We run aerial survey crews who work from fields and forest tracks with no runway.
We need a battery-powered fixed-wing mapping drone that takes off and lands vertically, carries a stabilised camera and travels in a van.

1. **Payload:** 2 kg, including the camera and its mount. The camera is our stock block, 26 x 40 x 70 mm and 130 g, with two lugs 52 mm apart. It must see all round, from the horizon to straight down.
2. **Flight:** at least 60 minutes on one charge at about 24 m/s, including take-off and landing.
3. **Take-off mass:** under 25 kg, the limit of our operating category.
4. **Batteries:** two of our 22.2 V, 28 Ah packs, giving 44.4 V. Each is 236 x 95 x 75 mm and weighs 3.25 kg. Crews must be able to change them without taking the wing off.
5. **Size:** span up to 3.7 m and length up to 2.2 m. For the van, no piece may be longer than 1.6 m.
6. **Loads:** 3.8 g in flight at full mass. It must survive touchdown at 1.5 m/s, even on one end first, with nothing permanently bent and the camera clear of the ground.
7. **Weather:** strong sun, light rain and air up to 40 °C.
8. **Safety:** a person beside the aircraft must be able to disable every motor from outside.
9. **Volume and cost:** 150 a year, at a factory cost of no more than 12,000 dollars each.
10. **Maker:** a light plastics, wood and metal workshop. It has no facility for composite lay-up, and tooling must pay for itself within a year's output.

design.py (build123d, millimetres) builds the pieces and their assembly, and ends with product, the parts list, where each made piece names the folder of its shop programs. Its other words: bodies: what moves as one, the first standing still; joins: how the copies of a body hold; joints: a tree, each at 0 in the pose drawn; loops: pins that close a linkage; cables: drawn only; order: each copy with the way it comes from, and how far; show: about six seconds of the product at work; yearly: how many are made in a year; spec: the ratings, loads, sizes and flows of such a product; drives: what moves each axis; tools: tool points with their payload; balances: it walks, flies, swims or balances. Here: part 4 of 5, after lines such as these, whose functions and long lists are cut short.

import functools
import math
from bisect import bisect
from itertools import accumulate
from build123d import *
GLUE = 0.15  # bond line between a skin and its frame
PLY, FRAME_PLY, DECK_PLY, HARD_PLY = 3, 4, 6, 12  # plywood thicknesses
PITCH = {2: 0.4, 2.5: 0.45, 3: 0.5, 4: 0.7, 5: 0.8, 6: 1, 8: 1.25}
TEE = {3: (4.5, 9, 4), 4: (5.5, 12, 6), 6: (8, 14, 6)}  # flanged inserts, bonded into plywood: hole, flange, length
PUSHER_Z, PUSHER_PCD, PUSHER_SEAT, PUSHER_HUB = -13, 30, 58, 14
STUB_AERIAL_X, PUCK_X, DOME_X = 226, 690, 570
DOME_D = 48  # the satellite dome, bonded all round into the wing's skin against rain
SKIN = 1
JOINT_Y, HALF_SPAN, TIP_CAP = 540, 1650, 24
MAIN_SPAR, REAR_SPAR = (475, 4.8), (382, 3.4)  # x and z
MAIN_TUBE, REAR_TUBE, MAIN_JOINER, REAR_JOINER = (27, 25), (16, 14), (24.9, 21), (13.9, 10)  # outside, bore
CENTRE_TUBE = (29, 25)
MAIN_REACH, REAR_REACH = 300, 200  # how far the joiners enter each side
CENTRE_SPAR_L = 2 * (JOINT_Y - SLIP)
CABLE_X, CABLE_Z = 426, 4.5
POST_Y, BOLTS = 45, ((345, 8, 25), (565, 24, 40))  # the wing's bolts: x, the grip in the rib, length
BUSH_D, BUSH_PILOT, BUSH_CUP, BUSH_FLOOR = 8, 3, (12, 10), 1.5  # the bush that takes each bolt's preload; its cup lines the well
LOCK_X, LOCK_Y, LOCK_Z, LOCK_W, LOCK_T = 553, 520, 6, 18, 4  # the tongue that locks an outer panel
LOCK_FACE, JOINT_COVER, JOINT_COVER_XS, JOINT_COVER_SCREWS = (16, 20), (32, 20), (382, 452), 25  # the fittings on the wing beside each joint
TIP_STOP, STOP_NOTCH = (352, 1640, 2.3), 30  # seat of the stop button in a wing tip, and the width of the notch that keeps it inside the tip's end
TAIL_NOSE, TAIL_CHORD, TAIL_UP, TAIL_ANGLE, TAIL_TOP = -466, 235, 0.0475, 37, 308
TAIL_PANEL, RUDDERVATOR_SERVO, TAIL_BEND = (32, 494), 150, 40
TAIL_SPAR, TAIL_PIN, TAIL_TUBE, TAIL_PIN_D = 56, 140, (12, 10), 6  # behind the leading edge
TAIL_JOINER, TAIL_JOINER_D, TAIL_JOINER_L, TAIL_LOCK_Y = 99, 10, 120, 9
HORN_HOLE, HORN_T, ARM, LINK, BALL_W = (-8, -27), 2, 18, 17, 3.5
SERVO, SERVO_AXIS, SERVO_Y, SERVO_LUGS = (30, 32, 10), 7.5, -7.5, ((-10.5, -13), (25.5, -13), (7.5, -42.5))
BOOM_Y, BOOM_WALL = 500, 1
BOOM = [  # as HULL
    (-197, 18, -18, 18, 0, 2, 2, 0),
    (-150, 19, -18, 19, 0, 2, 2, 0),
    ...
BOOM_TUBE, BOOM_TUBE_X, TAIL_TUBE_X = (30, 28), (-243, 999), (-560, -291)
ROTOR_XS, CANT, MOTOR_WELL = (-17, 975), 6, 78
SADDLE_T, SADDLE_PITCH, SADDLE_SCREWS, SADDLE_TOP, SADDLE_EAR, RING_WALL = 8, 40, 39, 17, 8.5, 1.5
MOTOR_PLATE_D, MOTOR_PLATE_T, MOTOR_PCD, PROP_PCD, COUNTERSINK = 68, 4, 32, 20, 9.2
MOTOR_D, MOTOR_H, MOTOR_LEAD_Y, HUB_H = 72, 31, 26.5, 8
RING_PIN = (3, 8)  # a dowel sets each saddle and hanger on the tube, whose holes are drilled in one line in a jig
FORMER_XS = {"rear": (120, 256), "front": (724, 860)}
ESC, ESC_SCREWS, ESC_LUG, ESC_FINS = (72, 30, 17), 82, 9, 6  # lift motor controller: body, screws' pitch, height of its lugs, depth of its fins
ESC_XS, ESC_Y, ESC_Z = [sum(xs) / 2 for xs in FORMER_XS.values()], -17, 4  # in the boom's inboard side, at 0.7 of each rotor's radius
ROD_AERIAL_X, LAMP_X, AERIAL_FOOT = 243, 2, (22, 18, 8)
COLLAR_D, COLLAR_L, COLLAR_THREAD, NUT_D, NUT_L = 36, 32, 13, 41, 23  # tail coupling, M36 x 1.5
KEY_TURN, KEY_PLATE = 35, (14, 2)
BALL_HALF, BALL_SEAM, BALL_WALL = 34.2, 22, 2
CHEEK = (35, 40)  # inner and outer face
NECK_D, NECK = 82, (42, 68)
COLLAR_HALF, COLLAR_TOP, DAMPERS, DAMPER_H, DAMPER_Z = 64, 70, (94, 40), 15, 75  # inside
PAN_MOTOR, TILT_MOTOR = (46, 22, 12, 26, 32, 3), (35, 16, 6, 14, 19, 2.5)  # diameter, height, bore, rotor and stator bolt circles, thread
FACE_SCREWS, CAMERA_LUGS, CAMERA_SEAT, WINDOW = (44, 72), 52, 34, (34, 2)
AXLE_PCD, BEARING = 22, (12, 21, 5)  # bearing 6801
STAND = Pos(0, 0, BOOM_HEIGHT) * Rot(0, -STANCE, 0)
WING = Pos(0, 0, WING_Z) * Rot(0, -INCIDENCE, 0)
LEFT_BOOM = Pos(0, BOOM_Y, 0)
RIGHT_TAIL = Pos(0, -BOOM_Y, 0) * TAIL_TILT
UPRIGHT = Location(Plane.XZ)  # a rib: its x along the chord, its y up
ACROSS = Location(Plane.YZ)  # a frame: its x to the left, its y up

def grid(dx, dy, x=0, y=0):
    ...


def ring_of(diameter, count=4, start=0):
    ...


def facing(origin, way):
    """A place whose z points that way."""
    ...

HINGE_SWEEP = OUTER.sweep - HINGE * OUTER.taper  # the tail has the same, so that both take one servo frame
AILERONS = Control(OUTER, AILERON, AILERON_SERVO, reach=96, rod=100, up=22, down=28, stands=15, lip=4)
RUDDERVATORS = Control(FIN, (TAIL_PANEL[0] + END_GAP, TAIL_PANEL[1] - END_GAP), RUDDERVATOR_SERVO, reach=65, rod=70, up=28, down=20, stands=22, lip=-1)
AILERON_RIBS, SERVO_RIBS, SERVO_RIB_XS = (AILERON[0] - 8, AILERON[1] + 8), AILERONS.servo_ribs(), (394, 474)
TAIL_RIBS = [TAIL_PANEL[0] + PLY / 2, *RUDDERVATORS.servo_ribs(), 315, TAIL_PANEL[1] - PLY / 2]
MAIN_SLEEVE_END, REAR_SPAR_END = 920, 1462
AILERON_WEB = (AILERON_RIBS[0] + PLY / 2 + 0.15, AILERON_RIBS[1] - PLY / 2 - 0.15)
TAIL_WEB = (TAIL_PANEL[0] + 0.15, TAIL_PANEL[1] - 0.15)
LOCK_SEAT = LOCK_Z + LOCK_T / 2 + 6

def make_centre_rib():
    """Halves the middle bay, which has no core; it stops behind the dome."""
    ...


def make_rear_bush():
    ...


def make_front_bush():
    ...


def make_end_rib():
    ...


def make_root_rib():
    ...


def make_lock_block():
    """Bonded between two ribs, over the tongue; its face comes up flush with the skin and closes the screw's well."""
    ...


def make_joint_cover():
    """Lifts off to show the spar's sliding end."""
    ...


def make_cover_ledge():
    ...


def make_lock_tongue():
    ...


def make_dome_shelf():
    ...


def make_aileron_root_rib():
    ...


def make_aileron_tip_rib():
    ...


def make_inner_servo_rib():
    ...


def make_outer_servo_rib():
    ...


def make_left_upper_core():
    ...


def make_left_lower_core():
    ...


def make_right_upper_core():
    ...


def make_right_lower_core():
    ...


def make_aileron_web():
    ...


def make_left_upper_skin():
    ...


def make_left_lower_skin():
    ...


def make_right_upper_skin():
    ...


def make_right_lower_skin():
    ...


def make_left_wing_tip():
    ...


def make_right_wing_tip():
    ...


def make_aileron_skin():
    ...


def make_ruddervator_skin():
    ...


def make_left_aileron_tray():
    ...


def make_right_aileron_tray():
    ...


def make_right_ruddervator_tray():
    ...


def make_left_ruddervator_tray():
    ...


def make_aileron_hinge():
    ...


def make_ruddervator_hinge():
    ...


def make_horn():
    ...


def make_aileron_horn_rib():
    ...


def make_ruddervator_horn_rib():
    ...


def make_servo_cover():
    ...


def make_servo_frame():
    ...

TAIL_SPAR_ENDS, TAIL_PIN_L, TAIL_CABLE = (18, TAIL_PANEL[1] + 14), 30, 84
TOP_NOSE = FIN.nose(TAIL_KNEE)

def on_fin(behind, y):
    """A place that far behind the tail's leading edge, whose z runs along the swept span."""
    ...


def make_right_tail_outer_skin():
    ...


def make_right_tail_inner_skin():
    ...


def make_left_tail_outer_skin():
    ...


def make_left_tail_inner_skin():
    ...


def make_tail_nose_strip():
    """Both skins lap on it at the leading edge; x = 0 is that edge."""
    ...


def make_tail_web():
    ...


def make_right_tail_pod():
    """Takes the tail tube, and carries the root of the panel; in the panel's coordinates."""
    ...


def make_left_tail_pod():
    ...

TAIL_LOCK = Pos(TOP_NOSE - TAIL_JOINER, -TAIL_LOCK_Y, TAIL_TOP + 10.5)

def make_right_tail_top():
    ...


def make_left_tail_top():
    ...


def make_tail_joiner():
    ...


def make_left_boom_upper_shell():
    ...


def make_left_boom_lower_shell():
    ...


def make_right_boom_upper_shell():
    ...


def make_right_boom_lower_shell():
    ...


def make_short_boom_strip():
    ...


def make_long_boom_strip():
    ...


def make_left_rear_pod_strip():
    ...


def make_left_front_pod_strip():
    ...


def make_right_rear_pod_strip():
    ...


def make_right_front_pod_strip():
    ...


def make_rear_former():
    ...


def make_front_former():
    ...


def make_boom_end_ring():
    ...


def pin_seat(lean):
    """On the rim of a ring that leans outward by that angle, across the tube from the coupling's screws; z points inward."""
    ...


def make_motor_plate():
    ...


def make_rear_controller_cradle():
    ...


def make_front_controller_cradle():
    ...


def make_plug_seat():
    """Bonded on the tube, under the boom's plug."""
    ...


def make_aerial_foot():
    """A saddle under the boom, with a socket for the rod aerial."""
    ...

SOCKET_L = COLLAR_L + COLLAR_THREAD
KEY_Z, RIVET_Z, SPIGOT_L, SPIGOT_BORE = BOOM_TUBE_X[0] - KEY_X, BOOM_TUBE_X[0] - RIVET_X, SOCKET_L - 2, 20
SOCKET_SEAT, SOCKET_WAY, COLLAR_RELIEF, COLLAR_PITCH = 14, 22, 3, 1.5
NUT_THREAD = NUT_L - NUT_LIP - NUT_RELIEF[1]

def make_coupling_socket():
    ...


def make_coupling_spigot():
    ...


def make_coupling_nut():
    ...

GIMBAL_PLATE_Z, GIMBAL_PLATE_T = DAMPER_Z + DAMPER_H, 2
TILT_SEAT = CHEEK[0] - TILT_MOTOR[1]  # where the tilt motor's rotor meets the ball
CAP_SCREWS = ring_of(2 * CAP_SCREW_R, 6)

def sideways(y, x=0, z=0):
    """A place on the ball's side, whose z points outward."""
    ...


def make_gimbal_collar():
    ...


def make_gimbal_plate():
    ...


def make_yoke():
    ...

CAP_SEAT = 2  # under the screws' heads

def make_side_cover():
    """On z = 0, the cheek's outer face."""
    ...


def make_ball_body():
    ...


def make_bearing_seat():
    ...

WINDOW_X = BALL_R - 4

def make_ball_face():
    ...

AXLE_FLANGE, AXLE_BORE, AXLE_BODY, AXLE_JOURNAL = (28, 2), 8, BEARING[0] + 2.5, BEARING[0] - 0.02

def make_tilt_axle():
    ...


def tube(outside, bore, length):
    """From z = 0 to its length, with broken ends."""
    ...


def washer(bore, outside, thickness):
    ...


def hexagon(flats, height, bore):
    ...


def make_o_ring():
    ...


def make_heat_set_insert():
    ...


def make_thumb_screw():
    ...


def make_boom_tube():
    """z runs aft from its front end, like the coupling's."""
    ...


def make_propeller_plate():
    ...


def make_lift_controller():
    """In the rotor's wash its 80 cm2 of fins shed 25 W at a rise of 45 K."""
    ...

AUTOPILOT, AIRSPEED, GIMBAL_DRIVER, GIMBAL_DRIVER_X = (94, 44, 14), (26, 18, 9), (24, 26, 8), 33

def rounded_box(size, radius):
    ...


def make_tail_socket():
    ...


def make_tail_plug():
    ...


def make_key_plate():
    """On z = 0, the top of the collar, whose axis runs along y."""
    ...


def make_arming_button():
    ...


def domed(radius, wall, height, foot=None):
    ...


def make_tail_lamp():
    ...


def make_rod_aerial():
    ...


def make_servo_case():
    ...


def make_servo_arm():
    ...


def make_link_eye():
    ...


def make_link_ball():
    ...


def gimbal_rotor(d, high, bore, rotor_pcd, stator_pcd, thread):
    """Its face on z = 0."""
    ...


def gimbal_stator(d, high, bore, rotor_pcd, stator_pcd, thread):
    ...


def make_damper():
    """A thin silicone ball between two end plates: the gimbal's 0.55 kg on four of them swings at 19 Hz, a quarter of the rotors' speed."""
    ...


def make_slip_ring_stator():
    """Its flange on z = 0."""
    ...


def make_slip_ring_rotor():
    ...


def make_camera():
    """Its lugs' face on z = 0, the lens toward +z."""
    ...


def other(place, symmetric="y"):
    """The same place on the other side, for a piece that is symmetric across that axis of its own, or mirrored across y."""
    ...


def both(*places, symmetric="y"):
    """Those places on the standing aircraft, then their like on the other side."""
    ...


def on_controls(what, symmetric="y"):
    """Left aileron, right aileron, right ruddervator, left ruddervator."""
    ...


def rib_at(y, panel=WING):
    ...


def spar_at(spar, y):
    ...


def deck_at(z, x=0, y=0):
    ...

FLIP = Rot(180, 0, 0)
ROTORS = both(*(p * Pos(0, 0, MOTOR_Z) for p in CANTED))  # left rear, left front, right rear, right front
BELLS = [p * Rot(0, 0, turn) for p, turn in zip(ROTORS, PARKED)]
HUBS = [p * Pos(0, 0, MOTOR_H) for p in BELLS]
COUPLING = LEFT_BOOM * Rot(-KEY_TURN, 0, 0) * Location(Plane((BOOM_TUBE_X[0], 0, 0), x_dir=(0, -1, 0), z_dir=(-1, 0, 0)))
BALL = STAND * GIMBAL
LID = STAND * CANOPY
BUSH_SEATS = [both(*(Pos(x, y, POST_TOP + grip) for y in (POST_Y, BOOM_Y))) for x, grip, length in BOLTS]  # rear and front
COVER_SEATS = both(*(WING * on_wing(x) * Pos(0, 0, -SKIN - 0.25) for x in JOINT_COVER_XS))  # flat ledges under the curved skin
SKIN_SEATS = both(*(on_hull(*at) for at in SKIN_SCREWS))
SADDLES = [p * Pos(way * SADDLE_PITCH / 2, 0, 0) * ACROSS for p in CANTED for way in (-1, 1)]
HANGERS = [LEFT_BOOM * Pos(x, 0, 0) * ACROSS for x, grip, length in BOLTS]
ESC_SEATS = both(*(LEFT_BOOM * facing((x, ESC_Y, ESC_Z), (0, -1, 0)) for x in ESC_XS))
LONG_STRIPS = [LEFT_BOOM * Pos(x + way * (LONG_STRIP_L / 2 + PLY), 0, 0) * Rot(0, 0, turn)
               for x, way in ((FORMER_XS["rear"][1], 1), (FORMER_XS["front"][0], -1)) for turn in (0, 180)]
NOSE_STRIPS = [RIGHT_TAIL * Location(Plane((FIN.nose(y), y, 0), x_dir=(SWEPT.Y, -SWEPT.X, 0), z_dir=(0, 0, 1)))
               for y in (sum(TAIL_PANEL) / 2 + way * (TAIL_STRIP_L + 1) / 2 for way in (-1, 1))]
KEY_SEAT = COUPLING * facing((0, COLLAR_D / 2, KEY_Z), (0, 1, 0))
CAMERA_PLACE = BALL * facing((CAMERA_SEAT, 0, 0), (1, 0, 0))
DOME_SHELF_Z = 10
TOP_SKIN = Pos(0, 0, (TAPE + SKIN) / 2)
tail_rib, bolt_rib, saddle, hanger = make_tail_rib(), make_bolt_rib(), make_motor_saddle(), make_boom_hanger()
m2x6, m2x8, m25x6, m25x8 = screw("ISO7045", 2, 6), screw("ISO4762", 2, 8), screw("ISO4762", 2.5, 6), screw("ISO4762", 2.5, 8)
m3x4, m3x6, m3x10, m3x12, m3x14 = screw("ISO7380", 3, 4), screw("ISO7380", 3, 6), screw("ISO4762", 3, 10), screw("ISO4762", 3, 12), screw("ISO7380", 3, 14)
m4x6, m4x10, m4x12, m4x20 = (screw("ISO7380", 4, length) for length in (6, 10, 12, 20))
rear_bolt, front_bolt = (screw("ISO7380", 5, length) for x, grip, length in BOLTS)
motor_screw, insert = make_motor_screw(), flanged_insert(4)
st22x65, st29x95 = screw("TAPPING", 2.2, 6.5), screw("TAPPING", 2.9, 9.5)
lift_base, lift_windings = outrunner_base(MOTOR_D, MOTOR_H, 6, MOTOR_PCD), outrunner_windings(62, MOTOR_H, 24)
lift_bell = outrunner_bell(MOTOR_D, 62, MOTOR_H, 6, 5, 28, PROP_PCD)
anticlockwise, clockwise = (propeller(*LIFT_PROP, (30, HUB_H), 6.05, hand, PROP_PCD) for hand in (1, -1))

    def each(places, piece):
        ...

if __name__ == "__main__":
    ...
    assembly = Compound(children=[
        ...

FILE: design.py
        STAND * spar_at(MAIN_SPAR, -CENTRE_SPAR_L / 2) * tube(*CENTRE_TUBE, CENTRE_SPAR_L),  # Centre main spar-1
        STAND * spar_at(REAR_SPAR, -CENTRE_SPAR_L / 2) * tube(*REAR_TUBE, CENTRE_SPAR_L),  # Centre rear spar-1
        *each(both(rib_at(POST_Y), rib_at(BOOM_Y), symmetric="z"), bolt_rib),  # Bolt rib
        *each(BUSH_SEATS[0], make_rear_bush()),  # Rear bush
        *each(BUSH_SEATS[1], make_front_bush()),  # Front bush
        STAND * rib_at(0) * make_centre_rib(),  # Centre rib-1
        *each(both(rib_at(JOINT_Y - DECK_PLY / 2), symmetric="z"), make_end_rib()),  # End rib
        *each(both(WING * Pos(0, LOCK_Y, 0)), make_lock_block()),  # Lock block
        *each([p * Pos(0, 0, -PLY / 2) for p in COVER_SEATS], make_cover_ledge()),  # Cover ledge
        *each([p * Pos(0, 0, SKIN / 2) for p in COVER_SEATS], make_joint_cover()),  # Joint cover
        *each([p * Pos(way * JOINT_COVER_SCREWS / 2, 0, SKIN) for p in COVER_SEATS for way in (-1, 1)], st22x65),  # Joint cover screw
        STAND * WING * Pos(DOME_X, 0, DOME_SHELF_Z) * make_dome_shelf(),  # Dome shelf-1
        STAND * WING * Pos(DOME_X, 0, DOME_SHELF_Z + PLY / 2) * domed(DOME_D / 2, 11, 23),  # Satellite dome-1
        *each([p * Pos(0, 0, BUSH_FLOOR) for p in BUSH_SEATS[0]], rear_bolt),  # Rear wing bolt
        *each([p * Pos(0, 0, BUSH_FLOOR) for p in BUSH_SEATS[1]], front_bolt),  # Front wing bolt
        *each(both(WING * Pos(LOCK_X, LOCK_Y, LOCK_SEAT)), m4x10),  # Lock screw
        STAND * WING * make_left_upper_skin(),  # Left upper skin-1
        STAND * WING * make_left_lower_skin(),  # Left lower skin-1
        STAND * WING * make_right_upper_skin(),  # Right upper skin-1
        STAND * WING * make_right_lower_skin(),  # Right lower skin-1
        STAND * WING * make_left_upper_core(),  # Left upper core-1
        STAND * WING * make_left_lower_core(),  # Left lower core-1
        STAND * WING * make_right_upper_core(),  # Right upper core-1
        STAND * WING * make_right_lower_core(),  # Right lower core-1
        STAND * WING * make_left_wing_tip(),  # Left wing tip-1
        STAND * WING * make_right_wing_tip(),  # Right wing tip-1
        *each(both(WING * facing(TIP_STOP, (0, 1, 0))), make_arming_button()),  # Stop button
        *each(both(spar_at(MAIN_SPAR, JOINT_Y)), tube(*MAIN_TUBE, MAIN_SLEEVE_END - JOINT_Y)),  # Outer main spar
        *each(both(spar_at(REAR_SPAR, JOINT_Y)), tube(*REAR_TUBE, REAR_SPAR_END - JOINT_Y)),  # Outer rear spar
        *each(both(spar_at(MAIN_SPAR, JOINT_Y - MAIN_REACH)), tube(*MAIN_JOINER, 2 * MAIN_REACH)),  # Main joiner
        *each(both(spar_at(REAR_SPAR, JOINT_Y - REAR_REACH)), tube(*REAR_JOINER, 2 * REAR_REACH)),  # Rear joiner
        *each(both(rib_at(JOINT_Y + DECK_PLY / 2), symmetric="z"), make_root_rib()),  # Root rib
        *each(both(WING * Pos(LOCK_X, LOCK_Y, LOCK_Z), symmetric="z"), make_lock_tongue()),  # Lock tongue
        *each(both(rib_at(AILERON_RIBS[0]), symmetric="z"), make_aileron_root_rib()),  # Aileron root rib
        *each(both(rib_at(AILERON_RIBS[1]), symmetric="z"), make_aileron_tip_rib()),  # Aileron tip rib
        *each(both(rib_at(SERVO_RIBS[0]), symmetric="z"), make_inner_servo_rib()),  # Inner servo rib
        *each(both(rib_at(SERVO_RIBS[1]), symmetric="z"), make_outer_servo_rib()),  # Outer servo rib
        *each(both(WING * AILERONS.web_place(AILERON_WEB[0]), symmetric="z"), make_aileron_web()),  # Aileron web
        *each(both(WING * AILERONS.tape_place()), make_aileron_hinge()),  # Aileron hinge
        *each(both(WING * AILERONS.surface * TOP_SKIN, symmetric="z"), make_aileron_skin()),  # Aileron skin
        STAND * WING * AILERONS.surface * make_left_aileron_tray(),  # Left aileron tray-1
        STAND * other(WING * AILERONS.surface) * make_right_aileron_tray(),  # Right aileron tray-1
        *each(on_controls("frame", "z"), make_servo_frame()),  # Servo frame
        *each(on_controls("cover", "z"), make_servo_cover()),  # Servo cover
        *each(on_controls("case", "z"), make_servo_case()),  # Servo case
        *each(on_controls("arm", "x"), make_servo_arm()),  # Servo arm
        *each(on_controls("servo screws"), m2x6),  # Servo screw
        *each(on_controls("cover screws"), m2x6),  # Cover screw
        *each(on_controls("horn", "z"), make_horn()),  # Horn
        *each(on_controls("horn rib", "z")[:2], make_aileron_horn_rib()),  # Aileron horn rib
        *each(on_controls("horn rib", "z")[2:], make_ruddervator_horn_rib()),  # Ruddervator horn rib
        *each(on_controls("rod nuts"), hexagon(4, 1.6, 2)),  # Rod nut
        *each(on_controls("rod")[:2], tube(2, 0, AILERONS.rod - 20)),  # Aileron rod
        *each(on_controls("rod")[2:], tube(2, 0, RUDDERVATORS.rod - 20)),  # Ruddervator rod
        *each(on_controls("links"), make_link_eye()),  # Link eye
        *each(on_controls("balls"), make_link_ball()),  # Link ball
        *each(on_controls("ball screws"), m2x8),  # Ball screw
        STAND * LEFT_BOOM * make_left_boom_upper_shell(),  # Left boom upper shell-1
        STAND * LEFT_BOOM * make_left_boom_lower_shell(),  # Left boom lower shell-1
        STAND * other(LEFT_BOOM) * make_right_boom_upper_shell(),  # Right boom upper shell-1
        STAND * other(LEFT_BOOM) * make_right_boom_lower_shell(),  # Right boom lower shell-1
        *each(both(*(LEFT_BOOM * Pos(x, 0, 0) for x in ESC_XS), symmetric="x"), make_short_boom_strip()),  # Short boom strip
        *each(both(*LONG_STRIPS, symmetric="x"), make_long_boom_strip()),  # Long boom strip
        *each(both(LEFT_BOOM), make_left_rear_pod_strip()),  # Left rear pod strip
        *each(both(LEFT_BOOM), make_right_rear_pod_strip()),  # Right rear pod strip
        *each(both(LEFT_BOOM), make_left_front_pod_strip()),  # Left front pod strip
        *each(both(LEFT_BOOM), make_right_front_pod_strip()),  # Right front pod strip
        *each(both(COUPLING * Pos(0, 0, BOOM_TUBE_X[0] - BOOM_TUBE_X[1]), symmetric="x"), make_boom_tube()),  # Boom tube
        *each(both(LEFT_BOOM * Pos(BOOM[0][0] + PLY / 2, 0, 0) * ACROSS, symmetric="x"), make_boom_end_ring()),  # Boom end ring
        *each(both(*(LEFT_BOOM * Pos(x, 0, 0) * ACROSS for x in FORMER_XS["rear"]), symmetric="z"), make_rear_former()),  # Rear former
        *each(both(*(LEFT_BOOM * Pos(x, 0, 0) * ACROSS for x in FORMER_XS["front"]), symmetric="z"), make_front_former()),  # Front former
        *each(both(*HANGERS, symmetric="z"), hanger),  # Boom hanger
        *each(both(*SADDLES, symmetric="z"), saddle),  # Motor saddle
        *each(both(*(p * pin_seat(CANT) for p in SADDLES), *(p * pin_seat(0) for p in HANGERS)), tube(RING_PIN[0], 0, RING_PIN[1])),  # Ring pin
        *each(both(LEFT_BOOM * Pos(CABLE_X, 0, 0), symmetric="x"), make_plug_seat()),  # Plug seat
        *each([p * Pos(0, 0, -MOTOR_PLATE_T / 2) for p in ROTORS], make_motor_plate()),  # Motor plate
        *each([p * Pos(x, y, -MOTOR_PLATE_T - SADDLE_EAR) * FLIP for p in ROTORS for x, y in grid(SADDLE_PITCH, SADDLE_SCREWS)], m3x12),  # Saddle screw
        *each([p * Pos(x, y, 0.12 - MOTOR_PLATE_T) * FLIP for p in ROTORS for x, y in ring_of(MOTOR_PCD)], motor_screw),  # Motor screw
        *each(ROTORS, lift_base),  # Lift motor base
        *each(ROTORS, lift_windings),  # Lift motor windings
        *each(BELLS, lift_bell),  # Lift motor bell
        *each([HUBS[0], HUBS[3]], anticlockwise),  # Anticlockwise propeller
        *each([HUBS[1], HUBS[2]], clockwise),  # Clockwise propeller
        *each([p * Pos(0, 0, HUB_H) for p in HUBS], make_propeller_plate()),  # Propeller plate
        *each([p * Pos(x, y, HUB_H + 2) for p in HUBS for x, y in ring_of(PROP_PCD, start=45)], m3x14),  # Propeller screw
        *each(both(LEFT_BOOM * Pos(ESC_XS[0], 0, 0), symmetric="x"), make_rear_controller_cradle()),  # Rear controller cradle
        *each(both(LEFT_BOOM * Pos(ESC_XS[1], 0, 0), symmetric="x"), make_front_controller_cradle()),  # Front controller cradle
        *each(ESC_SEATS, make_lift_controller()),  # Lift controller
        *each([p * Pos(way * ESC_SCREWS / 2, 0, ESC_LUG + 2) for p in ESC_SEATS for way in (-1, 1)], st29x95),  # Controller screw
        *each(both(LEFT_BOOM * Pos(ROD_AERIAL_X, 0, 0)), make_aerial_foot()),  # Aerial foot
        *each(both(LEFT_BOOM * Pos(ROD_AERIAL_X, 0, BOOM[0][2] - GLUE) * FLIP), make_rod_aerial()),  # Rod aerial
        *each(both(LEFT_BOOM * Pos(LAMP_X, 0, BOOM[0][2] - GLUE) * FLIP), make_tail_lamp()),  # Position lamp
        *each(both(COUPLING, symmetric="x"), make_coupling_socket()),  # Coupling socket
        *each(both(COUPLING * Pos(0, 0, SOCKET_L), symmetric="x"), make_coupling_spigot()),  # Coupling spigot
        *each(both(COUPLING * Pos(0, 0, COLLAR_L - COLLAR_RELIEF)), make_coupling_nut()),  # Coupling nut
        *each(both(COUPLING * Pos(0, 0, COLLAR_L - COLLAR_RELIEF / 2)), make_o_ring()),  # Coupling ring
        *each(both(KEY_SEAT), make_key_plate()),  # Key plate
        *each(both(KEY_SEAT * Pos(0, 0, KEY_PLATE[1])), m4x10),  # Key screw
        *each(both(COUPLING * facing((0, BOOM_TUBE[0] / 2, RIVET_Z), (0, 1, 0))), m3x4),  # Tube screw
        *each(both(COUPLING, symmetric="x"), make_tail_socket()),  # Tail socket
        *each(both(COUPLING, symmetric="x"), make_tail_plug()),  # Tail plug
        *each(both(LEFT_BOOM * facing((TAIL_TUBE_X[0], 0, 0), (1, 0, 0))), tube(*BOOM_TUBE, TAIL_TUBE_X[1] - TAIL_TUBE_X[0])),  # Tail tube
        STAND * RIGHT_TAIL * make_right_tail_pod(),  # Right tail pod-1
        STAND * other(RIGHT_TAIL) * make_left_tail_pod(),  # Left tail pod-1
        STAND * RIGHT_TAIL * make_right_tail_outer_skin(),  # Right tail outer skin-1
        STAND * RIGHT_TAIL * make_right_tail_inner_skin(),  # Right tail inner skin-1
        STAND * other(RIGHT_TAIL) * make_left_tail_outer_skin(),  # Left tail outer skin-1
        STAND * other(RIGHT_TAIL) * make_left_tail_inner_skin(),  # Left tail inner skin-1

        *each(both(*(RIGHT_TAIL * Pos(-HINGE_SWEEP * y, y, 0) * UPRIGHT for y in TAIL_RIBS), symmetric="z"), tail_rib),  # Tail rib
        *each(both(*NOSE_STRIPS, symmetric="z"), make_tail_nose_strip()),  # Tail nose strip
        *each(both(RIGHT_TAIL * RUDDERVATORS.web_place(TAIL_WEB[0]), symmetric="z"), make_tail_web()),  # Tail web
        *each(both(RIGHT_TAIL * on_fin(TAIL_SPAR, TAIL_SPAR_ENDS[0])), tube(*TAIL_TUBE, TAIL_SPAR_ENDS[1] - TAIL_SPAR_ENDS[0])),  # Tail spar
        *each(both(*(RIGHT_TAIL * on_fin(TAIL_PIN, y - TAIL_PIN_L / 2) for y in TAIL_PANEL)) + [STAND * facing((TOP_NOSE - TAIL_SPAR, -TAIL_PIN_L / 2, TAIL_TOP), (0, 1, 0))], tube(TAIL_PIN_D, 0, TAIL_PIN_L)),  # Tail pin
        *each(both(RIGHT_TAIL * RUDDERVATORS.tape_place()), make_ruddervator_hinge()),  # Ruddervator hinge
        *each(both(RIGHT_TAIL * RUDDERVATORS.surface * TOP_SKIN, symmetric="z"), make_ruddervator_skin()),  # Ruddervator skin
        STAND * RIGHT_TAIL * RUDDERVATORS.surface * make_right_ruddervator_tray(),  # Right ruddervator tray-1
        STAND * other(RIGHT_TAIL * RUDDERVATORS.surface) * make_left_ruddervator_tray(),  # Left ruddervator tray-1
        STAND * make_right_tail_top(),  # Right tail top-1
        STAND * make_left_tail_top(),  # Left tail top-1
        deck_at(TAIL_TOP, TOP_NOSE - TAIL_JOINER) * UPRIGHT * make_tail_joiner(),  # Tail joiner-1
        STAND * TAIL_LOCK * make_thumb_screw(),  # Tail thumb screw-1
        BALL * make_gimbal_collar(),  # Gimbal collar-1
        *each([BALL * Pos(x, y, DAMPER_Z) for x, y in grid(*DAMPERS)], make_heat_set_insert()),  # Heat-set insert
        *each([BALL * Pos(x, y, DAMPER_Z) for x, y in grid(*DAMPERS)], make_damper()),  # Damper
        BALL * Pos(0, 0, GIMBAL_PLATE_Z + GIMBAL_PLATE_T / 2) * make_gimbal_plate(),  # Gimbal plate-1
        *each([BALL * Pos(x, y, GIMBAL_PLATE_Z + GIMBAL_PLATE_T) for x, y in grid(*DAMPERS)], m4x6),  # Damper screw
        BALL * Pos(GIMBAL_DRIVER_X, 0, GIMBAL_PLATE_Z + GIMBAL_PLATE_T) * rounded_box(GIMBAL_DRIVER, 1),  # Gimbal controller-1
        BALL * Pos(0, 0, NECK[1]) * gimbal_stator(*PAN_MOTOR),  # Pan stator-1
        BALL * Pos(0, 0, NECK[1]) * gimbal_rotor(*PAN_MOTOR),  # Pan rotor-1
        BALL * Pos(0, 0, GIMBAL_PLATE_Z + GIMBAL_PLATE_T) * make_slip_ring_stator(),  # Slip ring stator-1
        BALL * Pos(0, 0, GIMBAL_PLATE_Z + GIMBAL_PLATE_T) * make_slip_ring_rotor(),  # Slip ring rotor-1
        *each([BALL * Pos(x, y, GIMBAL_PLATE_Z + GIMBAL_PLATE_T) for x, y in ring_of(PAN_MOTOR[4], start=45)], m3x6),  # Pan stator screw
        *each([BALL * Pos(x, y, NECK[1] - 6) * FLIP for x, y in ring_of(PAN_MOTOR[3], start=45)], m3x10),  # Pan rotor screw
        BALL * make_yoke(),  # Yoke-1
        BALL * sideways(TILT_SEAT) * gimbal_stator(*TILT_MOTOR),  # Tilt stator-1
        BALL * sideways(TILT_SEAT) * gimbal_rotor(*TILT_MOTOR),  # Tilt rotor-1
        *each([BALL * sideways(CHEEK[1]) * Pos(x, y) for x, y in ring_of(TILT_MOTOR[4], start=45)], m25x8),  # Tilt stator screw
        *each([BALL * sideways(TILT_SEAT) * Pos(x, y, -2.5) * FLIP for x, y in ring_of(TILT_MOTOR[3], start=45)], m25x6),  # Tilt rotor screw
        BALL * sideways(BEARING[2] - BALL_HALF) * make_bearing_seat(),  # Bearing seat-1
        BALL * sideways(BEARING[2] - BALL_HALF) * washer(BEARING[0], 14.9, BEARING[2]),  # Bearing inner ring-1
        BALL * sideways(BEARING[2] - BALL_HALF) * washer(15.1, BEARING[1], BEARING[2]),  # Bearing outer ring-1
        BALL * sideways(-CHEEK[1]) * make_tilt_axle(),  # Tilt axle-1
        *each([BALL * sideways(-CHEEK[1]) * Pos(x, y, AXLE_FLANGE[1]) for x, y in ring_of(AXLE_PCD, start=45)], st22x65),  # Axle screw
        *each([BALL * sideways(way * CHEEK[1]) for way in (1, -1)], make_side_cover()),  # Side cover
        *each([BALL * sideways(way * CHEEK[1]) * Pos(x, y, CAP_SEAT) for way in (1, -1) for x, y in CAP_SCREWS], st22x65),  # Side cover screw
        BALL * make_ball_body(),  # Ball body-1
        BALL * make_ball_face(),  # Ball face-1
        *each([BALL * facing((BALL_SEAM + 3, y, z), (1, 0, 0)) for y, z in grid(*FACE_SCREWS)], st29x95),  # Face screw
        BALL * facing((WINDOW_X - WINDOW[1], 0, 0), (1, 0, 0)) * tube(WINDOW[0], 0, WINDOW[1]),  # Window-1
        CAMERA_PLACE * make_camera(),  # Camera-1
        *each([CAMERA_PLACE * Pos(0, way * CAMERA_LUGS / 2, -2) * FLIP for way in (1, -1)], st22x65),  # Camera screw
    ])


# ================================================================ the product
def made(material, finish, *names, **more):
    return {name: {"folder": name.lower().replace(" ", "_").replace("-", "_"), "material": material, "finish": finish, **more} for name in names}


def bought(what, material, finish, grams, **more):
    return {"bought": what, "material": material, "finish": finish, "grams": grams, **more}


def carbon(size, length, note=""):
    outside, bore = size
    name = f"carbon fibre {'tube' if bore else 'rod'} {outside:g}{f' x {bore:g}' if bore else ''}, cut to {length:g}{note}"
    return bought(name, "carbon fibre", "#26282e plastic", round(math.pi / 4 * (outside**2 - bore**2) * length * 0.00155, 1))


def thread(d, start, end, male=False, pitch=None):
    return {"male": male, "d": d, "pitch": pitch or PITCH[d], "from": list(start), "to": list(end)}


def tapped(d, spots, start, end):
    return [thread(d, (x, y, start), (x, y, end)) for x, y in spots]


WHITE, BLACK, DARK = "#f2f3f5 plastic", "black plastic", "black anodised"
ALUMINIUM, STRONG_ALUMINIUM = "aluminium 6061-T6", "aluminium 7075-T6"
LIFT_MOTOR = "brushless outrunner motor 6212, 190 KV, 12S, 65 A, 10.3 kg thrust"
PUSHER_MOTOR = "brushless outrunner motor 4130, 230 KV, 12S, 60 A"
WING_SERVO = "thin wing servo 30 x 10 x 32, steel gears 300:1, 7.4 V, 1.1 N m, with arm"
PAN_UNIT = "brushless gimbal motor 4108, hollow shaft 12, with magnetic encoder, 12 V 1 A"
TILT_UNIT = "brushless gimbal motor 2808, hollow shaft 6, with magnetic encoder, 12 V 0.8 A"
SLIP_RING_UNIT = "capsule slip ring 11 with flange, 12 ways 2 A and 100 Mbit Ethernet"
WING_CONTACTS = "keyed, sealed, 2 poles 60 V 120 A, 12 signal poles 5 A and 2 coaxial contacts"
SCREWS = {  # those in metal threads go in with thread locker; those undone in the field (wing bolts, lock, canopy and thumb screws) have a nylon patch
    "ISO7380 M3x4": ["Tube screw"], "ISO7380 M3x6": ["Stack screw", "Pan stator screw", "Unit screw"], "ISO7380 M3x14": ["Propeller screw"],
    "ISO7380 M4x6": ["Damper screw"], "ISO7380 M4x10": ["Lock screw", "Key screw"], "ISO7380 M4x12": ["Firewall screw"], "ISO7380 M4x20": ["Bow screw"],
    "ISO7380 M5x25": ["Rear wing bolt"], "ISO7380 M5x40": ["Front wing bolt"], "ISO10642 M4x8": ["Motor screw", "Pusher screw"], "ISO7045 M2x6": ["Servo screw", "Cover screw"],
    "ISO4762 M2x8": ["Ball screw"], "ISO4762 M2.5x6": ["Tilt rotor screw"], "ISO4762 M2.5x8": ["Tilt stator screw"],
    "ISO4762 M3x10": ["Pan rotor screw"], "ISO4762 M3x12": ["Saddle screw"], "ISO4762 M4x45": ["Canopy screw"], "ISO4032 M2": ["Rod nut"], "ORING 33x2": ["Coupling ring"],
    "TAPPING 2.2x6.5": ["Axle screw", "Side cover screw", "Camera screw", "Joint cover screw"], "ISO2338 3x8": ["Ring pin"],
    "TAPPING 2.9x9.5": ["Face screw", "Controller screw", "Skin screw"], "ISO7040 M8": ["Propeller nut"], "ISO7089 M8": ["Propeller washer"],
    "INSERT M4x8": ["Heat-set insert"], "BEARING 6801": ["Bearing inner ring", "Bearing outer ring"],
}
HULL_STRIP_NAMES = [f"Keel strip {letter}" for letter in "ABCDEF"] + [f"Crown strip {letter}" for letter in "ABC"]
POD_STRIP_NAMES = [f"{side} {end} pod strip" for side in ("Left", "Right") for end in ("rear", "front")]
WING_RIB_NAMES = ["Aileron root rib", "Aileron tip rib", "Inner servo rib", "Outer servo rib"]

pieces = {
    **made("ASA", WHITE, "Left fuselage half", "Right fuselage half", "Canopy", "Centre upper skin", "Centre lower skin", "Left upper skin", "Left lower skin",
           "Right upper skin", "Right lower skin", "Left boom upper shell", "Left boom lower shell", "Right boom upper shell", "Right boom lower shell",
           "Right tail outer skin", "Right tail inner skin",
           "Left tail outer skin", "Left tail inner skin", "Left aileron tray", "Right aileron tray", "Right ruddervator tray", "Left ruddervator tray",
           "Aileron skin", "Ruddervator skin", "Servo cover", "Left wing tip", "Right wing tip", "Right tail pod", "Left tail pod", "Aileron web", "Tail web",
           "Canopy pillar", "Rear belly block", "Front belly block", "Canopy hook", "Gimbal collar", "Yoke", "Side cover", "Ball body", "Ball face",
           *HULL_STRIP_NAMES, *POD_STRIP_NAMES, "Short boom strip", "Long boom strip", "Tail nose strip", "Tie mount", "Button cup", "Static socket", "Canopy gutter", "Lock block",
           "Joint cover", "Cover ledge", "Rear controller cradle", "Front controller cradle", "Plug seat"),
    **made("PETG", WHITE, "Right tail top", "Left tail top"),
    **made("ASA", BLACK, "Puck foot", "Aerial foot"),
    **made("plywood", "plywood", "Firewall", "Gear frame", "Rear frame", "Main frame", "Bay frame", "Tray frame", "Nose frame", "Pusher shelf",
           "Rear gear plate", "Front gear plate", "Avionics floor", "Wing deck", "Battery tray", "Battery stop", "Canopy sill", "Canopy frame", "Plug frame",
           "Autopilot plate", "Bolt rib", "Centre rib", "End rib", "Stop stay", "Dome shelf", "Root rib", *WING_RIB_NAMES,
           "Boom end ring", "Rear former", "Front former", "Tail rib", "Aileron horn rib", "Ruddervator horn rib"),  # all sealed with varnish
    **made("foam", "black foam", "Battery pad", "Autopilot pad", "Canopy gasket"),
    **made("foam", "#dfe3d8 foam", *(f"{panel} {half} core" for panel in ("Centre", "Left", "Right") for half in ("upper", "lower"))),
    **made("fabric", "#e8e2c8 fabric", "Aileron hinge", "Ruddervator hinge", flexible=True),  # aramid tape
    **made(ALUMINIUM, "#f2f3f5 paint", "Nose cone"),
    **made(STRONG_ALUMINIUM, "#f2f3f5 paint", "Rear bow", "Front bow"),
    **made(ALUMINIUM, DARK, "Wing post", "Lock tongue", "Horn", "Servo frame", "Boom hanger", "Motor saddle", "Motor plate", "Pusher plate", "Gimbal plate", "Tilt axle", "Bearing seat"),
    **made(ALUMINIUM, "anodised aluminium", "Rear bush", "Front bush"),
    **made(STRONG_ALUMINIUM, DARK, "Coupling spigot", "Tail joiner"),
    **made(STRONG_ALUMINIUM, DARK, "Coupling socket", threads=[thread(COLLAR_D, (0, 0, COLLAR_L), (0, 0, SOCKET_L), True, COLLAR_PITCH)]),
    **made(STRONG_ALUMINIUM, DARK, "Coupling nut", threads=[thread(COLLAR_D, (0, 0, COLLAR_RELIEF), (0, 0, NUT_THREAD), False, COLLAR_PITCH)]),
    **made("FR4", "green", "Power board"),
    **{name: {"bought": size} for size, names in SCREWS.items() for name in names},
    "Centre main spar": carbon(CENTRE_TUBE, CENTRE_SPAR_L),
    "Centre rear spar": carbon(REAR_TUBE, CENTRE_SPAR_L),
    "Outer main spar": carbon(MAIN_TUBE, MAIN_SLEEVE_END - JOINT_Y),
    "Outer rear spar": carbon(REAR_TUBE, REAR_SPAR_END - JOINT_Y),
    "Main joiner": carbon(MAIN_JOINER, 2 * MAIN_REACH),
    "Rear joiner": carbon(REAR_JOINER, 2 * REAR_REACH),
    "Boom tube": carbon(BOOM_TUBE, BOOM_TUBE_X[1] - BOOM_TUBE_X[0], " and jig-drilled"),
    "Tail tube": carbon(BOOM_TUBE, TAIL_TUBE_X[1] - TAIL_TUBE_X[0]),
    "Tail spar": carbon(TAIL_TUBE, TAIL_SPAR_ENDS[1] - TAIL_SPAR_ENDS[0]),
    "Tail pin": carbon((TAIL_PIN_D, 0), TAIL_PIN_L),
    "Lift motor base": bought(LIFT_MOTOR, "aluminium 7075", DARK, 60, threads=tapped(4, ring_of(MOTOR_PCD), 0, 5)),
    "Lift motor windings": bought(LIFT_MOTOR, "copper on silicon steel", "copper", 175),
    "Lift motor bell": bought(LIFT_MOTOR, "aluminium and steel", DARK, 115, threads=tapped(3, ring_of(PROP_PCD, start=45), MOTOR_H, MOTOR_H - 6)),
    "Anticlockwise propeller": bought("carbon propeller 22 x 7.2, anticlockwise", "carbon fibre", "#55575b plastic", 52),
    "Clockwise propeller": bought("carbon propeller 22 x 7.2, clockwise", "carbon fibre", "#55575b plastic", 52),
    "Propeller plate": bought("propeller clamp plate 28 x 2, four holes on 20", "aluminium 7075", DARK, 3),
    "Pusher base": bought(PUSHER_MOTOR, "aluminium 7075", DARK, 60, threads=tapped(4, ring_of(PUSHER_PCD, start=45), 0, 5)),
    "Pusher windings": bought(PUSHER_MOTOR, "copper on silicon steel", "copper", 210),
    "Pusher bell": bought(PUSHER_MOTOR, "aluminium and steel", DARK, 135, threads=[thread(8, (0, 0, PUSHER_SEAT + PUSHER_HUB - 2), (0, 0, PUSHER_SEAT + 28), True)]),
    "Pusher propeller": bought("carbon propeller 17 x 10", "carbon fibre", "#55575b plastic", 55),
    "Lift controller": bought("brushless speed controller 12S 80 A, sealed, with heat sink, current limit and enable input", "aluminium", "aluminium", 100),
    "Pusher controller": bought("brushless speed controller 12S 115 A, with heat sink and enable input", "aluminium", DARK, 130),
    "Servo case": bought(WING_SERVO, "aluminium", DARK, 28, threads=tapped(2, SERVO_LUGS, -SERVO[2] / 2, SERVO[2] / 2)),
    "Servo arm": bought(WING_SERVO, "aluminium", "#23409a paint", 2, threads=[thread(2, (0, -BALL_W, -ARM), (0, -BALL_W - 2, -ARM))]),
    "Link eye": bought("ball link M2", "PA6", BLACK, 0.4, threads=[thread(2, (0, 0, LINK), (0, 0, 8))]),
    "Link ball": bought("ball link M2", "brass", "brass", 0.5),
    **{name: bought(f"pushrod M2 x {length}, threaded at both ends", "stainless steel 304", "stainless steel", round(length * 0.025, 1),
                    threads=[thread(2, (0, 0, 0), (0, 0, 10), True), thread(2, (0, 0, length), (0, 0, length - 10), True)])
       for name, length in (("Aileron rod", AILERONS.rod - 20), ("Ruddervator rod", RUDDERVATORS.rod - 20))},
    "Battery": bought("lithium polymer battery pack 6S 22.2 V 28 Ah, with protection board and thermistor", "lithium polymer", "#2b3f66 plastic", 3250),
    "Strap": bought("hook-and-loop battery strap 25 x 600", "fabric", "black fabric", 14, flexible=True),
    "Girth strap": bought("hook-and-loop battery strap 25 x 800", "fabric", "black fabric", 18, flexible=True),
    "Saddle seal": bought("polyurethane sealant, 8 ml", "polyurethane rubber", "white rubber", 9),
    "Key plate": bought("saddle washer M4, 14 x 14, for tube 36", "aluminium", "aluminium", 1.2),
    "Autopilot": bought("autopilot with three inertial sensors and two supply inputs, 5 V 3 W", "aluminium", "#e07020 paint", 75),
    "Radio": bought("telemetry, control and video radio with Ethernet port, 12 V 5 W", "aluminium", DARK, 55),
    "Satellite receiver": bought("RTK satellite receiver, 5 V 1 W", "aluminium", "aluminium", 35),
    "Servo regulator": bought("servo regulator with two outputs, 12S to 7.4 V 10 A and 5 V 2 A", "aluminium", "#b02020 paint", 40),
    "Airspeed sensor": bought("digital airspeed sensor and barometer, two hose ports, 5 V, self-adhesive base", "ABS", BLACK, 8),
    "Pitot tube": bought("pitot tube 5 x 56", "aluminium", "aluminium", 3),
    "Hose tee": bought("tee for hose 3, with flat foot", "PA6", BLACK, 0.6),
    "Satellite dome": bought("RTK satellite antenna 48, self-adhesive base", "ASA", WHITE, 35),
    "Compass puck": bought("satellite antenna with compass 70, self-adhesive base, 5 V", "ABS", "#2a3340 plastic", 48),
    "Rod aerial": bought("flexible rod aerial 900 MHz, 143 long", "TPE", BLACK, 14),
    "Stub aerial": bought("stub aerial 2.4 GHz, bulkhead M6", "ABS", "#4a4c50 plastic", 7, threads=[thread(6, (0, 0, 0), (0, 0, -14), True)]),
    "Position lamp": bought("LED position lamp 10, 5 V 0.3 W", "PC", WHITE, 1),
    "Arming button": bought("sealed latching arm and stop push button 12, with lamp, 5 V 1 A", "PA6", "red plastic", 4),
    "Stop button": bought("sealed latching stop push button 12, opens when pressed, 5 V 1 A", "PA6", "red plastic", 4),
    "Main fuse": bought("bolt-down fuse 250 A 58 V in a covered holder", "PA6", BLACK, 55),
    "Pack socket": bought("anti-spark power socket, 2 poles, keyed, 60 V, 250 A, 380 A peak", "PA6", BLACK, 35),
    "Pack plug": bought("anti-spark power plug, 2 poles, keyed, 60 V, 250 A, 380 A peak", "PA6", BLACK, 35),
    "Wing socket": bought(f"blind-mate socket, {WING_CONTACTS}", "PA6", BLACK, 22),
    "Wing plug": bought(f"blind-mate plug, {WING_CONTACTS}", "PA6", BLACK, 22),
    "Signal socket": bought("signal socket, 5 poles, keyed, 5 A", "PA6", BLACK, 4),
    "Signal plug": bought("signal plug, 5 poles, keyed, 5 A", "PA6", BLACK, 4),
    "Tail socket": bought("round blind-mate socket 24, 3 poles, keyed, 5 A", "PA6", BLACK, 6),
    "Tail plug": bought("round blind-mate plug 20, 3 poles, keyed, 5 A", "PA6", BLACK, 7),
    **{name: bought(f"flanged threaded insert M{d} x {TEE[d][2]} for plywood", "mild steel", "zinc steel", grams, threads=[thread(d, (0, 0, 1 - TEE[d][2]), (0, 0, 1))])
       for name, d, grams in (("Flanged insert", 4, 1.3), ("Unit insert", 3, 0.6), ("Aerial nut", 6, 1.8))},
    "Tail thumb screw": bought("knurled thumb screw M4 x 16, head 8 x 14", "stainless steel 304", "stainless steel", 7, threads=[thread(4, (0, 0, 0), (0, 0, -16), True)]),
    "Low standoff": bought("hexagon standoff M3 x 10, female-female, 5.5 across flats, brass", "brass", "brass", 1.76, threads=[thread(3, (0, 0, 0), (0, 0, 5)), thread(3, (0, 0, 10), (0, 0, 5))]),
    "High standoff": bought("male-female hexagon standoff M3 x 30 + 6, 5.5 across flats, brass", "brass", "brass", 6.68, threads=[thread(3, (0, 0, -0.75), (0, 0, -6), True), thread(3, (0, 0, 30), (0, 0, 24))]),
    "Damper": bought("silicone ball damper for camera gimbals 15 x 15 M4, 2 N/mm, with safety core", "steel and silicone", "black rubber", 4, threads=[thread(4, (0, 0, 0), (0, 0, -8), True), thread(4, (0, 0, DAMPER_H), (0, 0, DAMPER_H - 5))]),
    "Gimbal controller": bought("two-axis gimbal controller with Ethernet pass-through, 12 V 2 A, self-adhesive base", "aluminium", DARK, 14),
    "Pan stator": bought(PAN_UNIT, "aluminium and copper", DARK, 70, threads=tapped(3, ring_of(PAN_MOTOR[4], start=45), PAN_MOTOR[1], PAN_MOTOR[1] - 4.6)),
    "Pan rotor": bought(PAN_UNIT, "aluminium and steel", DARK, 45, threads=tapped(3, ring_of(PAN_MOTOR[3], start=45), 0, 4.6)),
    "Slip ring stator": bought(SLIP_RING_UNIT, "PA6", BLACK, 6),
    "Slip ring rotor": bought(SLIP_RING_UNIT, "PA6", BLACK, 2),
    "Tilt stator": bought(TILT_UNIT, "aluminium and copper", DARK, 30, threads=tapped(2.5, ring_of(TILT_MOTOR[4], start=45), TILT_MOTOR[1], TILT_MOTOR[1] - 4.6)),
    "Tilt rotor": bought(TILT_UNIT, "aluminium and steel", DARK, 22, threads=tapped(2.5, ring_of(TILT_MOTOR[3], start=45), 0, 4.6)),
    "Camera": bought("10x zoom block camera with inertial sensor, video encoder, card recorder and Ethernet output, 12 V 3 W", "aluminium", BLACK, 130),
    "Window": bought("coated glass window 34 x 2", "glass", "clear", 4.5),
}


def names(piece, *numbers):
    return [f"{piece}-{k}" for k in numbers or (1,)]


def run_of(piece, count, k):
    """The k-th set (from 1) of that many copies."""
    return names(piece, *range(count * (k - 1) + 1, count * k + 1))


def spot(place, *at):
    return [round(v, 3) for v in (place * Pos(*at)).position]


def way(place, *direction):
    return [round(v, 6) for v in (place * Pos(*direction)).position - place.position]


def put(copies, place, direction, travel):
    return {"put": [copies] if isinstance(copies, str) else copies, "from": way(place, *direction), "travel": travel}


def group(name, first, *steps):
    return {"group": name, "steps": [{"put": [first] if isinstance(first, str) else first}, *steps]}


def glued(one, *others):
    return [[one, copy, "glue"] for copy in others]


def hinge(name, on, place, direction, limits=None, at=(0, 0, 0), **more):
    return {"name": name, "type": "hinge", "on": on, "moves": name, "at": spot(place, *at), "axis": way(place, *direction), **({"range": limits} if limits else {}), **more}


UP, DOWN, AHEAD, AFT, PORT, STARBOARD = (0, 0, 1), (0, 0, -1), (1, 0, 0), (-1, 0, 0), (0, 1, 0), (0, -1, 0)
bodies, joins, joints, loops, drives, order = {"airframe": []}, [], [], [], [], []

# ---- fuselage
HALVES, HULL_STRIPS = ["Left fuselage half-1", "Right fuselage half-1"], [f"{strip}-1" for strip in HULL_STRIP_NAMES]
for half in HALVES:
    joins += glued(half, "Firewall-1", "Gear frame-1", "Rear frame-1", "Main frame-1", "Bay frame-1", "Tray frame-1", "Plug frame-1", "Nose frame-1", "Canopy sill-1",
                   "Pusher shelf-1", "Avionics floor-1", "Wing deck-1", "Rear belly block-1", "Front belly block-1", "Gimbal collar-1", "Puck foot-1", "Nose cone-1",
                   "Canopy gutter-1", "Saddle seal-1", *HULL_STRIPS)
joins += glued(*HALVES) + glued("Pusher shelf-1", "Firewall-1", "Gear frame-1") + glued("Rear gear plate-1", "Gear frame-1", "Rear frame-1", "Aerial nut-1")
joins += glued("Avionics floor-1", "Rear frame-1", "Main frame-1", *run_of("Unit insert", 8, 1)) + glued("Front gear plate-1", "Bay frame-1", "Tray frame-1")
joins += glued("Wing deck-1", "Rear frame-1", "Main frame-1", *run_of("Wing post", 4, 1), *names("Wing socket", 1, 2))  # posts and sockets cure under the bolted wing, which sets them
joins += glued("Battery tray-1", "Main frame-1", "Bay frame-1", "Tray frame-1", "Plug frame-1", "Battery stop-1", "Battery pad-1", *names("Unit insert", 9, 10))
joins += glued("Stop stay-1", "Battery stop-1", "Bay frame-1") + glued("Canopy sill-1", "Canopy gasket-1", "Canopy gutter-1")
joins += glued("Battery pad-2", "Battery-1") + glued("Nose frame-1", "Airspeed sensor-1", "Hose tee-1") + glued("Canopy pillar-1", "Canopy frame-1", "Canopy-1")
joins += glued("Canopy frame-1", "Canopy-1", "Canopy hook-1") + glued("Nose cone-1", "Pitot tube-1") + glued("Puck foot-1", "Compass puck-1")
joins += glued("Autopilot pad-1", "Autopilot plate-1", "Autopilot-1") + glued("Plug frame-1", *names("Pack socket", 1, 2))
joins += [[f"Pack plug-{k}", f"Pack socket-{k}", "press"] for k in (1, 2)]  # held by their sprung contacts
joins += [[f"Flanged insert-{k}", ("Rear gear plate-1", "Front gear plate-1", "Firewall-1", "Canopy sill-1")[(k - 1) // 4], "glue"] for k in range(1, 14)]
joins += glued("Static socket-1", HALVES[1]) + glued("Button cup-1", "Arming button-1", HALVES[0]) + [[copy, "Gimbal collar-1", "press"] for copy in run_of("Heat-set insert", 4, 1)]  # the inserts are melted in
joins += [[strap, pack, "tie"] for strap in names("Strap", 1, 2) for pack in names("Battery", 1, 2)]  # closed by hook and loop
joins += [["Girth strap-1", copy, "tie"] for copy in ("Battery-2", "Battery stop-1")]
TIE_MOUNTS = [step for n, seat in enumerate(SKIN_SEATS, 1) for step in (put(f"Tie mount-{n}", seat, DOWN, 12), put(f"Skin screw-{n}", seat, UP, 15))]
order += [
    group("avionics", "Avionics floor-1", put(run_of("Unit insert", 8, 1), STAND, DOWN, 10),
          put(run_of("Low standoff", 4, 1), STAND, UP, 20), put(run_of("Stack screw", 4, 1), STAND, DOWN, 15), put("Power board-1", STAND, UP, 20),
          put(run_of("High standoff", 4, 1), STAND, UP, 20), put("Autopilot plate-1", STAND, UP, 20), put(run_of("Stack screw", 4, 2), STAND, UP, 15),
          put("Autopilot pad-1", STAND, UP, 20), put("Autopilot-1", STAND, UP, 20),
          put(["Radio-1", "Satellite receiver-1", "Servo regulator-1", "Pusher controller-1"], STAND, UP, 30), put(run_of("Unit screw", 8, 1), STAND, UP, 25)),
    group("wing deck", "Wing deck-1", put(run_of("Wing post", 4, 1), STAND, DOWN, 35), put(names("Wing socket", 1, 2), STAND, UP, 20)),
    group("rear gear plate", "Rear gear plate-1", put([*run_of("Flanged insert", 4, 1), "Aerial nut-1"], STAND, UP, 12)),
    group("front gear plate", "Front gear plate-1", put(run_of("Flanged insert", 4, 2), STAND, UP, 12)),
    group("sill", "Canopy sill-1", put("Flanged insert-13", LID, DOWN, 12), put("Canopy gutter-1", LID, UP, 10)),
    group("tray", "Battery tray-1", put("Battery stop-1", STAND, UP, 15), put("Battery pad-1", STAND, UP, 30), put(names("Unit insert", 9, 10), STAND, DOWN, 10),
          put("Main fuse-1", STAND, UP, 30), put(names("Unit screw", 9, 10), STAND, UP, 25), put("Stop stay-1", STAND, AHEAD, 15)),
    group("bay", "Bay frame-1", put("@front gear plate", STAND, AHEAD, 15), put("Tray frame-1", STAND, AHEAD, 15)),
    group("plug frame", "Plug frame-1", put(names("Pack socket", 1, 2), STAND, AFT, 15)),
    group("firewall", "Firewall-1", put(run_of("Flanged insert", 4, 3), STAND, AHEAD, 12)),
    group("pusher", "Pusher plate-1", put(["Pusher base-1", "Pusher windings-1", "Pusher bell-1"], STAND, AFT, 20), put(run_of("Pusher screw", 4, 1), STAND, AHEAD, 15)),
    group("nose frame", "Nose frame-1", put("Airspeed sensor-1", STAND, AFT, 20), put("Hose tee-1", STAND, AHEAD, 15)),
    group("skeleton", "Rear frame-1",
          put(["@avionics", "@wing deck"], STAND, AHEAD, 15), put("Main frame-1", STAND, AHEAD, 15), put("@tray", STAND, AHEAD, 15), put("@bay", STAND, AHEAD, 190),
          put("@plug frame", STAND, AHEAD, 15), put("@rear gear plate", STAND, AFT, 15), put("Gear frame-1", STAND, AFT, 15), put("Pusher shelf-1", STAND, AFT, 15), put("@firewall", STAND, AFT, 15)),
    group("collar", "Gimbal collar-1", put(run_of("Heat-set insert", 4, 1), STAND, UP, 15), put(run_of("Damper", 4, 1), STAND, UP, 15)),
    group("pitot", "Nose cone-1", put("Pitot tube-1", STAND, AFT, 45)),
    group("right half", HALVES[1], *TIE_MOUNTS[4:], put("Static socket-1", STAND, PORT, 25)),
    {"put": [HALVES[0]]}, *TIE_MOUNTS[:4], put("Button cup-1", STAND, STARBOARD, 25), put("Arming button-1", STAND, PORT, 35), put(HULL_STRIPS, STAND, STARBOARD, 30),
    put("@skeleton", STAND, STARBOARD, 130), put("@nose frame", STAND, STARBOARD, 100), put("@sill", STAND, STARBOARD, 120),
    put("@right half", STAND, STARBOARD, 130), put(["Rear belly block-1", "Front belly block-1"], STAND, DOWN, 30), put("@collar", STAND, DOWN, 50),
    put(["Rear bow-1", "Front bow-1"], STAND, DOWN, 30), put(run_of("Bow screw", 8, 1), STAND, DOWN, 25), put("Stub aerial-1", STAND, DOWN, 25),
    put("@pusher", STAND, AFT, 20), put(run_of("Firewall screw", 4, 1), STAND, AFT, 80),
    put("@pitot", STAND, AHEAD, 35), put("Puck foot-1", STAND, UP, 20), put("Compass puck-1", STAND, UP, 20), put("Canopy gasket-1", LID, UP, 15),
]

# ---- centre wing
CENTRE_SKINS, CENTRE_SPARS = ["Centre upper skin-1", "Centre lower skin-1"], ["Centre main spar-1", "Centre rear spar-1"]
CENTRE_CORES = [names(f"Centre {half} core", 1, 2) for half in ("upper", "lower")]
PLANE = STAND * WING
for n, rib in enumerate(run_of("Bolt rib", 4, 1), 1):
    joins += glued(rib, *CENTRE_SKINS, f"Rear bush-{n}", f"Front bush-{n}", *(cores[(n - 1) // 2] for cores in CENTRE_CORES))
for spar in CENTRE_SPARS:  # bonded at the middle only; the skins grow and shrink along them
    joins += glued(spar, "Bolt rib-1", "Centre rib-1", "Bolt rib-3")
for skin, cores in zip(CENTRE_SKINS, CENTRE_CORES):
    joins += glued(skin, *cores, "Centre rib-1", *names("End rib", 1, 2))
joins += glued(*CENTRE_SKINS) + glued("Dome shelf-1", "Bolt rib-1", "Bolt rib-3", "Satellite dome-1") + glued(CENTRE_SKINS[0], "Satellite dome-1", *run_of("Cover ledge", 4, 1))
steps = []
for k, outward in ((1, PORT), (2, STARBOARD)):
    inner, outer, inward = f"Bolt rib-{2 * k - 1}", f"Bolt rib-{2 * k}", [-v for v in outward]
    joins += glued(f"Lock block-{k}", outer, f"End rib-{k}") + glued(f"End rib-{k}", f"Signal socket-{k}") + glued(*(cores[k - 1] for cores in CENTRE_CORES))
    joins += glued(inner, f"Wing plug-{k}") + glued(outer, f"Wing socket-{k + 2}")
    steps += [put(inner, PLANE, outward, 520), put(outer, PLANE, outward, 60), put([f"Wing plug-{k}", f"Wing socket-{k + 2}"], STAND, DOWN, 30), put(f"Lock block-{k}", PLANE, UP, 30),
              group(f"end rib {k}", f"End rib-{k}", put(f"Signal socket-{k}", PLANE, inward, 15)), put(f"@end rib {k}", PLANE, outward, 20)]
order += [
    group("centre upper skin", CENTRE_SKINS[0], put(CENTRE_CORES[0] + run_of("Cover ledge", 4, 1), PLANE, DOWN, 35)),
    group("centre lower skin", CENTRE_SKINS[1], put(CENTRE_CORES[1], PLANE, UP, 25)),
    group("centre wing", "Centre main spar-1", put("Centre rib-1", PLANE, PORT, 560), put("Centre rear spar-1", PLANE, PORT, 560), *steps, put("Dome shelf-1", PLANE, UP, 30),
          put("@centre lower skin", PLANE, DOWN, 40), put("@centre upper skin", PLANE, UP, 50), put(run_of("Rear bush", 4, 1) + run_of("Front bush", 4, 1), STAND, UP, 45),
          put("Satellite dome-1", PLANE, UP, 30),
          *[step for n, seat in enumerate(COVER_SEATS, 1) for step in (put(f"Joint cover-{n}", seat, UP, 10), put(run_of("Joint cover screw", 2, n), seat, UP, 12))]),
    put("@centre wing", STAND, UP, 60), put(names("Rear wing bolt", 1, 3) + names("Front wing bolt", 1, 3), STAND, UP, 55), {"put": ["Saddle seal-1"], "in_place": "poured"},
]

# ---- booms and lift rotors
ROTOR_NAMES = ["left rear rotor", "left front rotor", "right rear rotor", "right front rotor"]
PROPELLERS = ["Anticlockwise propeller-1", "Clockwise propeller-1", "Clockwise propeller-2", "Anticlockwise propeller-2"]
for n, (name, place, blades) in enumerate(zip(ROTOR_NAMES, ROTORS, PROPELLERS), 1):
    bodies[name] = [f"Lift motor bell-{n}", blades, f"Propeller plate-{n}", *run_of("Propeller screw", 4, n)]
    joints.append(hinge(name, "airframe", place, UP if blades.startswith("Anti") else DOWN))
    drives.append({"joint": name, "by": [f"Lift motor windings-{n}", f"Lift motor bell-{n}"], "rated": 1.6, "peak": 3.2, "speed": 42600})
    order.append(group(f"motor {n}", f"Motor plate-{n}", put([f"Lift motor {part}-{n}" for part in ("base", "windings", "bell")], place, UP, 20), put(run_of("Motor screw", 4, n), place, DOWN, 15)))
for k, (side, inboard, collar) in enumerate(zip(("Left", "Right"), (STARBOARD, PORT), both(COUPLING, symmetric="x")), 1):
    spine, shells, rear, front = f"Boom tube-{k}", [f"{side} boom upper shell-1", f"{side} boom lower shell-1"], 2 * k - 1, 2 * k
    formers = [f"Boom end ring-{k}", *run_of("Rear former", 2, k), *run_of("Front former", 2, k)]
    saddles, hangers, pins = run_of("Motor saddle", 4, k), run_of("Boom hanger", 2, k), run_of("Ring pin", 6, k)
    linings = [*run_of("Short boom strip", 2, k), *run_of("Long boom strip", 4, k), *(f"{piece}-{k}" for piece in (*POD_STRIP_NAMES, "Rear controller cradle", "Front controller cradle"))]
    joins += glued(spine, formers[2], *saddles, *hangers, f"Plug seat-{k}", f"Coupling socket-{k}")  # one former holds the shells; the others slide on the tube
    joins += [[ring, pin, "glue"] for ring, pin in zip(saddles + hangers, pins)]
    joins += glued(shells[0], shells[1], *formers, *linings) + glued(shells[1], *formers, *linings, f"Rod aerial-{k}", f"Aerial foot-{k}", f"Position lamp-{k}")
    joins += glued(f"Plug seat-{k}", f"Wing plug-{k + 2}") + glued(f"Coupling socket-{k}", f"Tail socket-{k}")  # both connectors cure mated, which sets them in line
    order += [
        group(f"socket {k}", f"Coupling socket-{k}", put(f"Tail socket-{k}", STAND, AFT, 70), {"put": [f"Coupling ring-{k}"], "in_place": "opened"}),
        group(f"lower shell {k}", shells[1], put(linings, STAND, UP, 25)),
        group(f"boom {k}", spine,
              *[put(copy, STAND, AFT, 650) for copy in (hangers[0], formers[2], formers[1], saddles[1], saddles[0], formers[0])],
              *[put(copy, STAND, AHEAD, 470) for copy in (hangers[1], formers[3], formers[4], saddles[2], saddles[3])], put(pins, collar, STARBOARD, 12),
              put(f"@socket {k}", STAND, AFT, 70), put(f"Key plate-{k}", collar, PORT, 10), put([f"Tube screw-{k}", f"Key screw-{k}"], collar, PORT, 15),
              put(f"Plug seat-{k}", STAND, UP, 20), put(f"Wing plug-{k + 2}", STAND, UP, 20), put(f"@lower shell {k}", STAND, DOWN, 60), put(shells[0], STAND, UP, 60),
              put(run_of("Lift controller", 2, k), STAND, inboard, 20), put(run_of("Controller screw", 4, k), STAND, inboard, 15),
              put([f"@motor {rear}", f"@motor {front}"], ROTORS[rear - 1], UP, 20), put(run_of("Saddle screw", 8, k), ROTORS[rear - 1], DOWN, 50),
              put([f"Aerial foot-{k}", f"Position lamp-{k}"], STAND, DOWN, 15), put(f"Rod aerial-{k}", STAND, DOWN, 15)),
        put(f"@boom {k}", STAND, DOWN, 40), put([f"Rear wing bolt-{front}", f"Front wing bolt-{front}"], STAND, UP, 55),
    ]
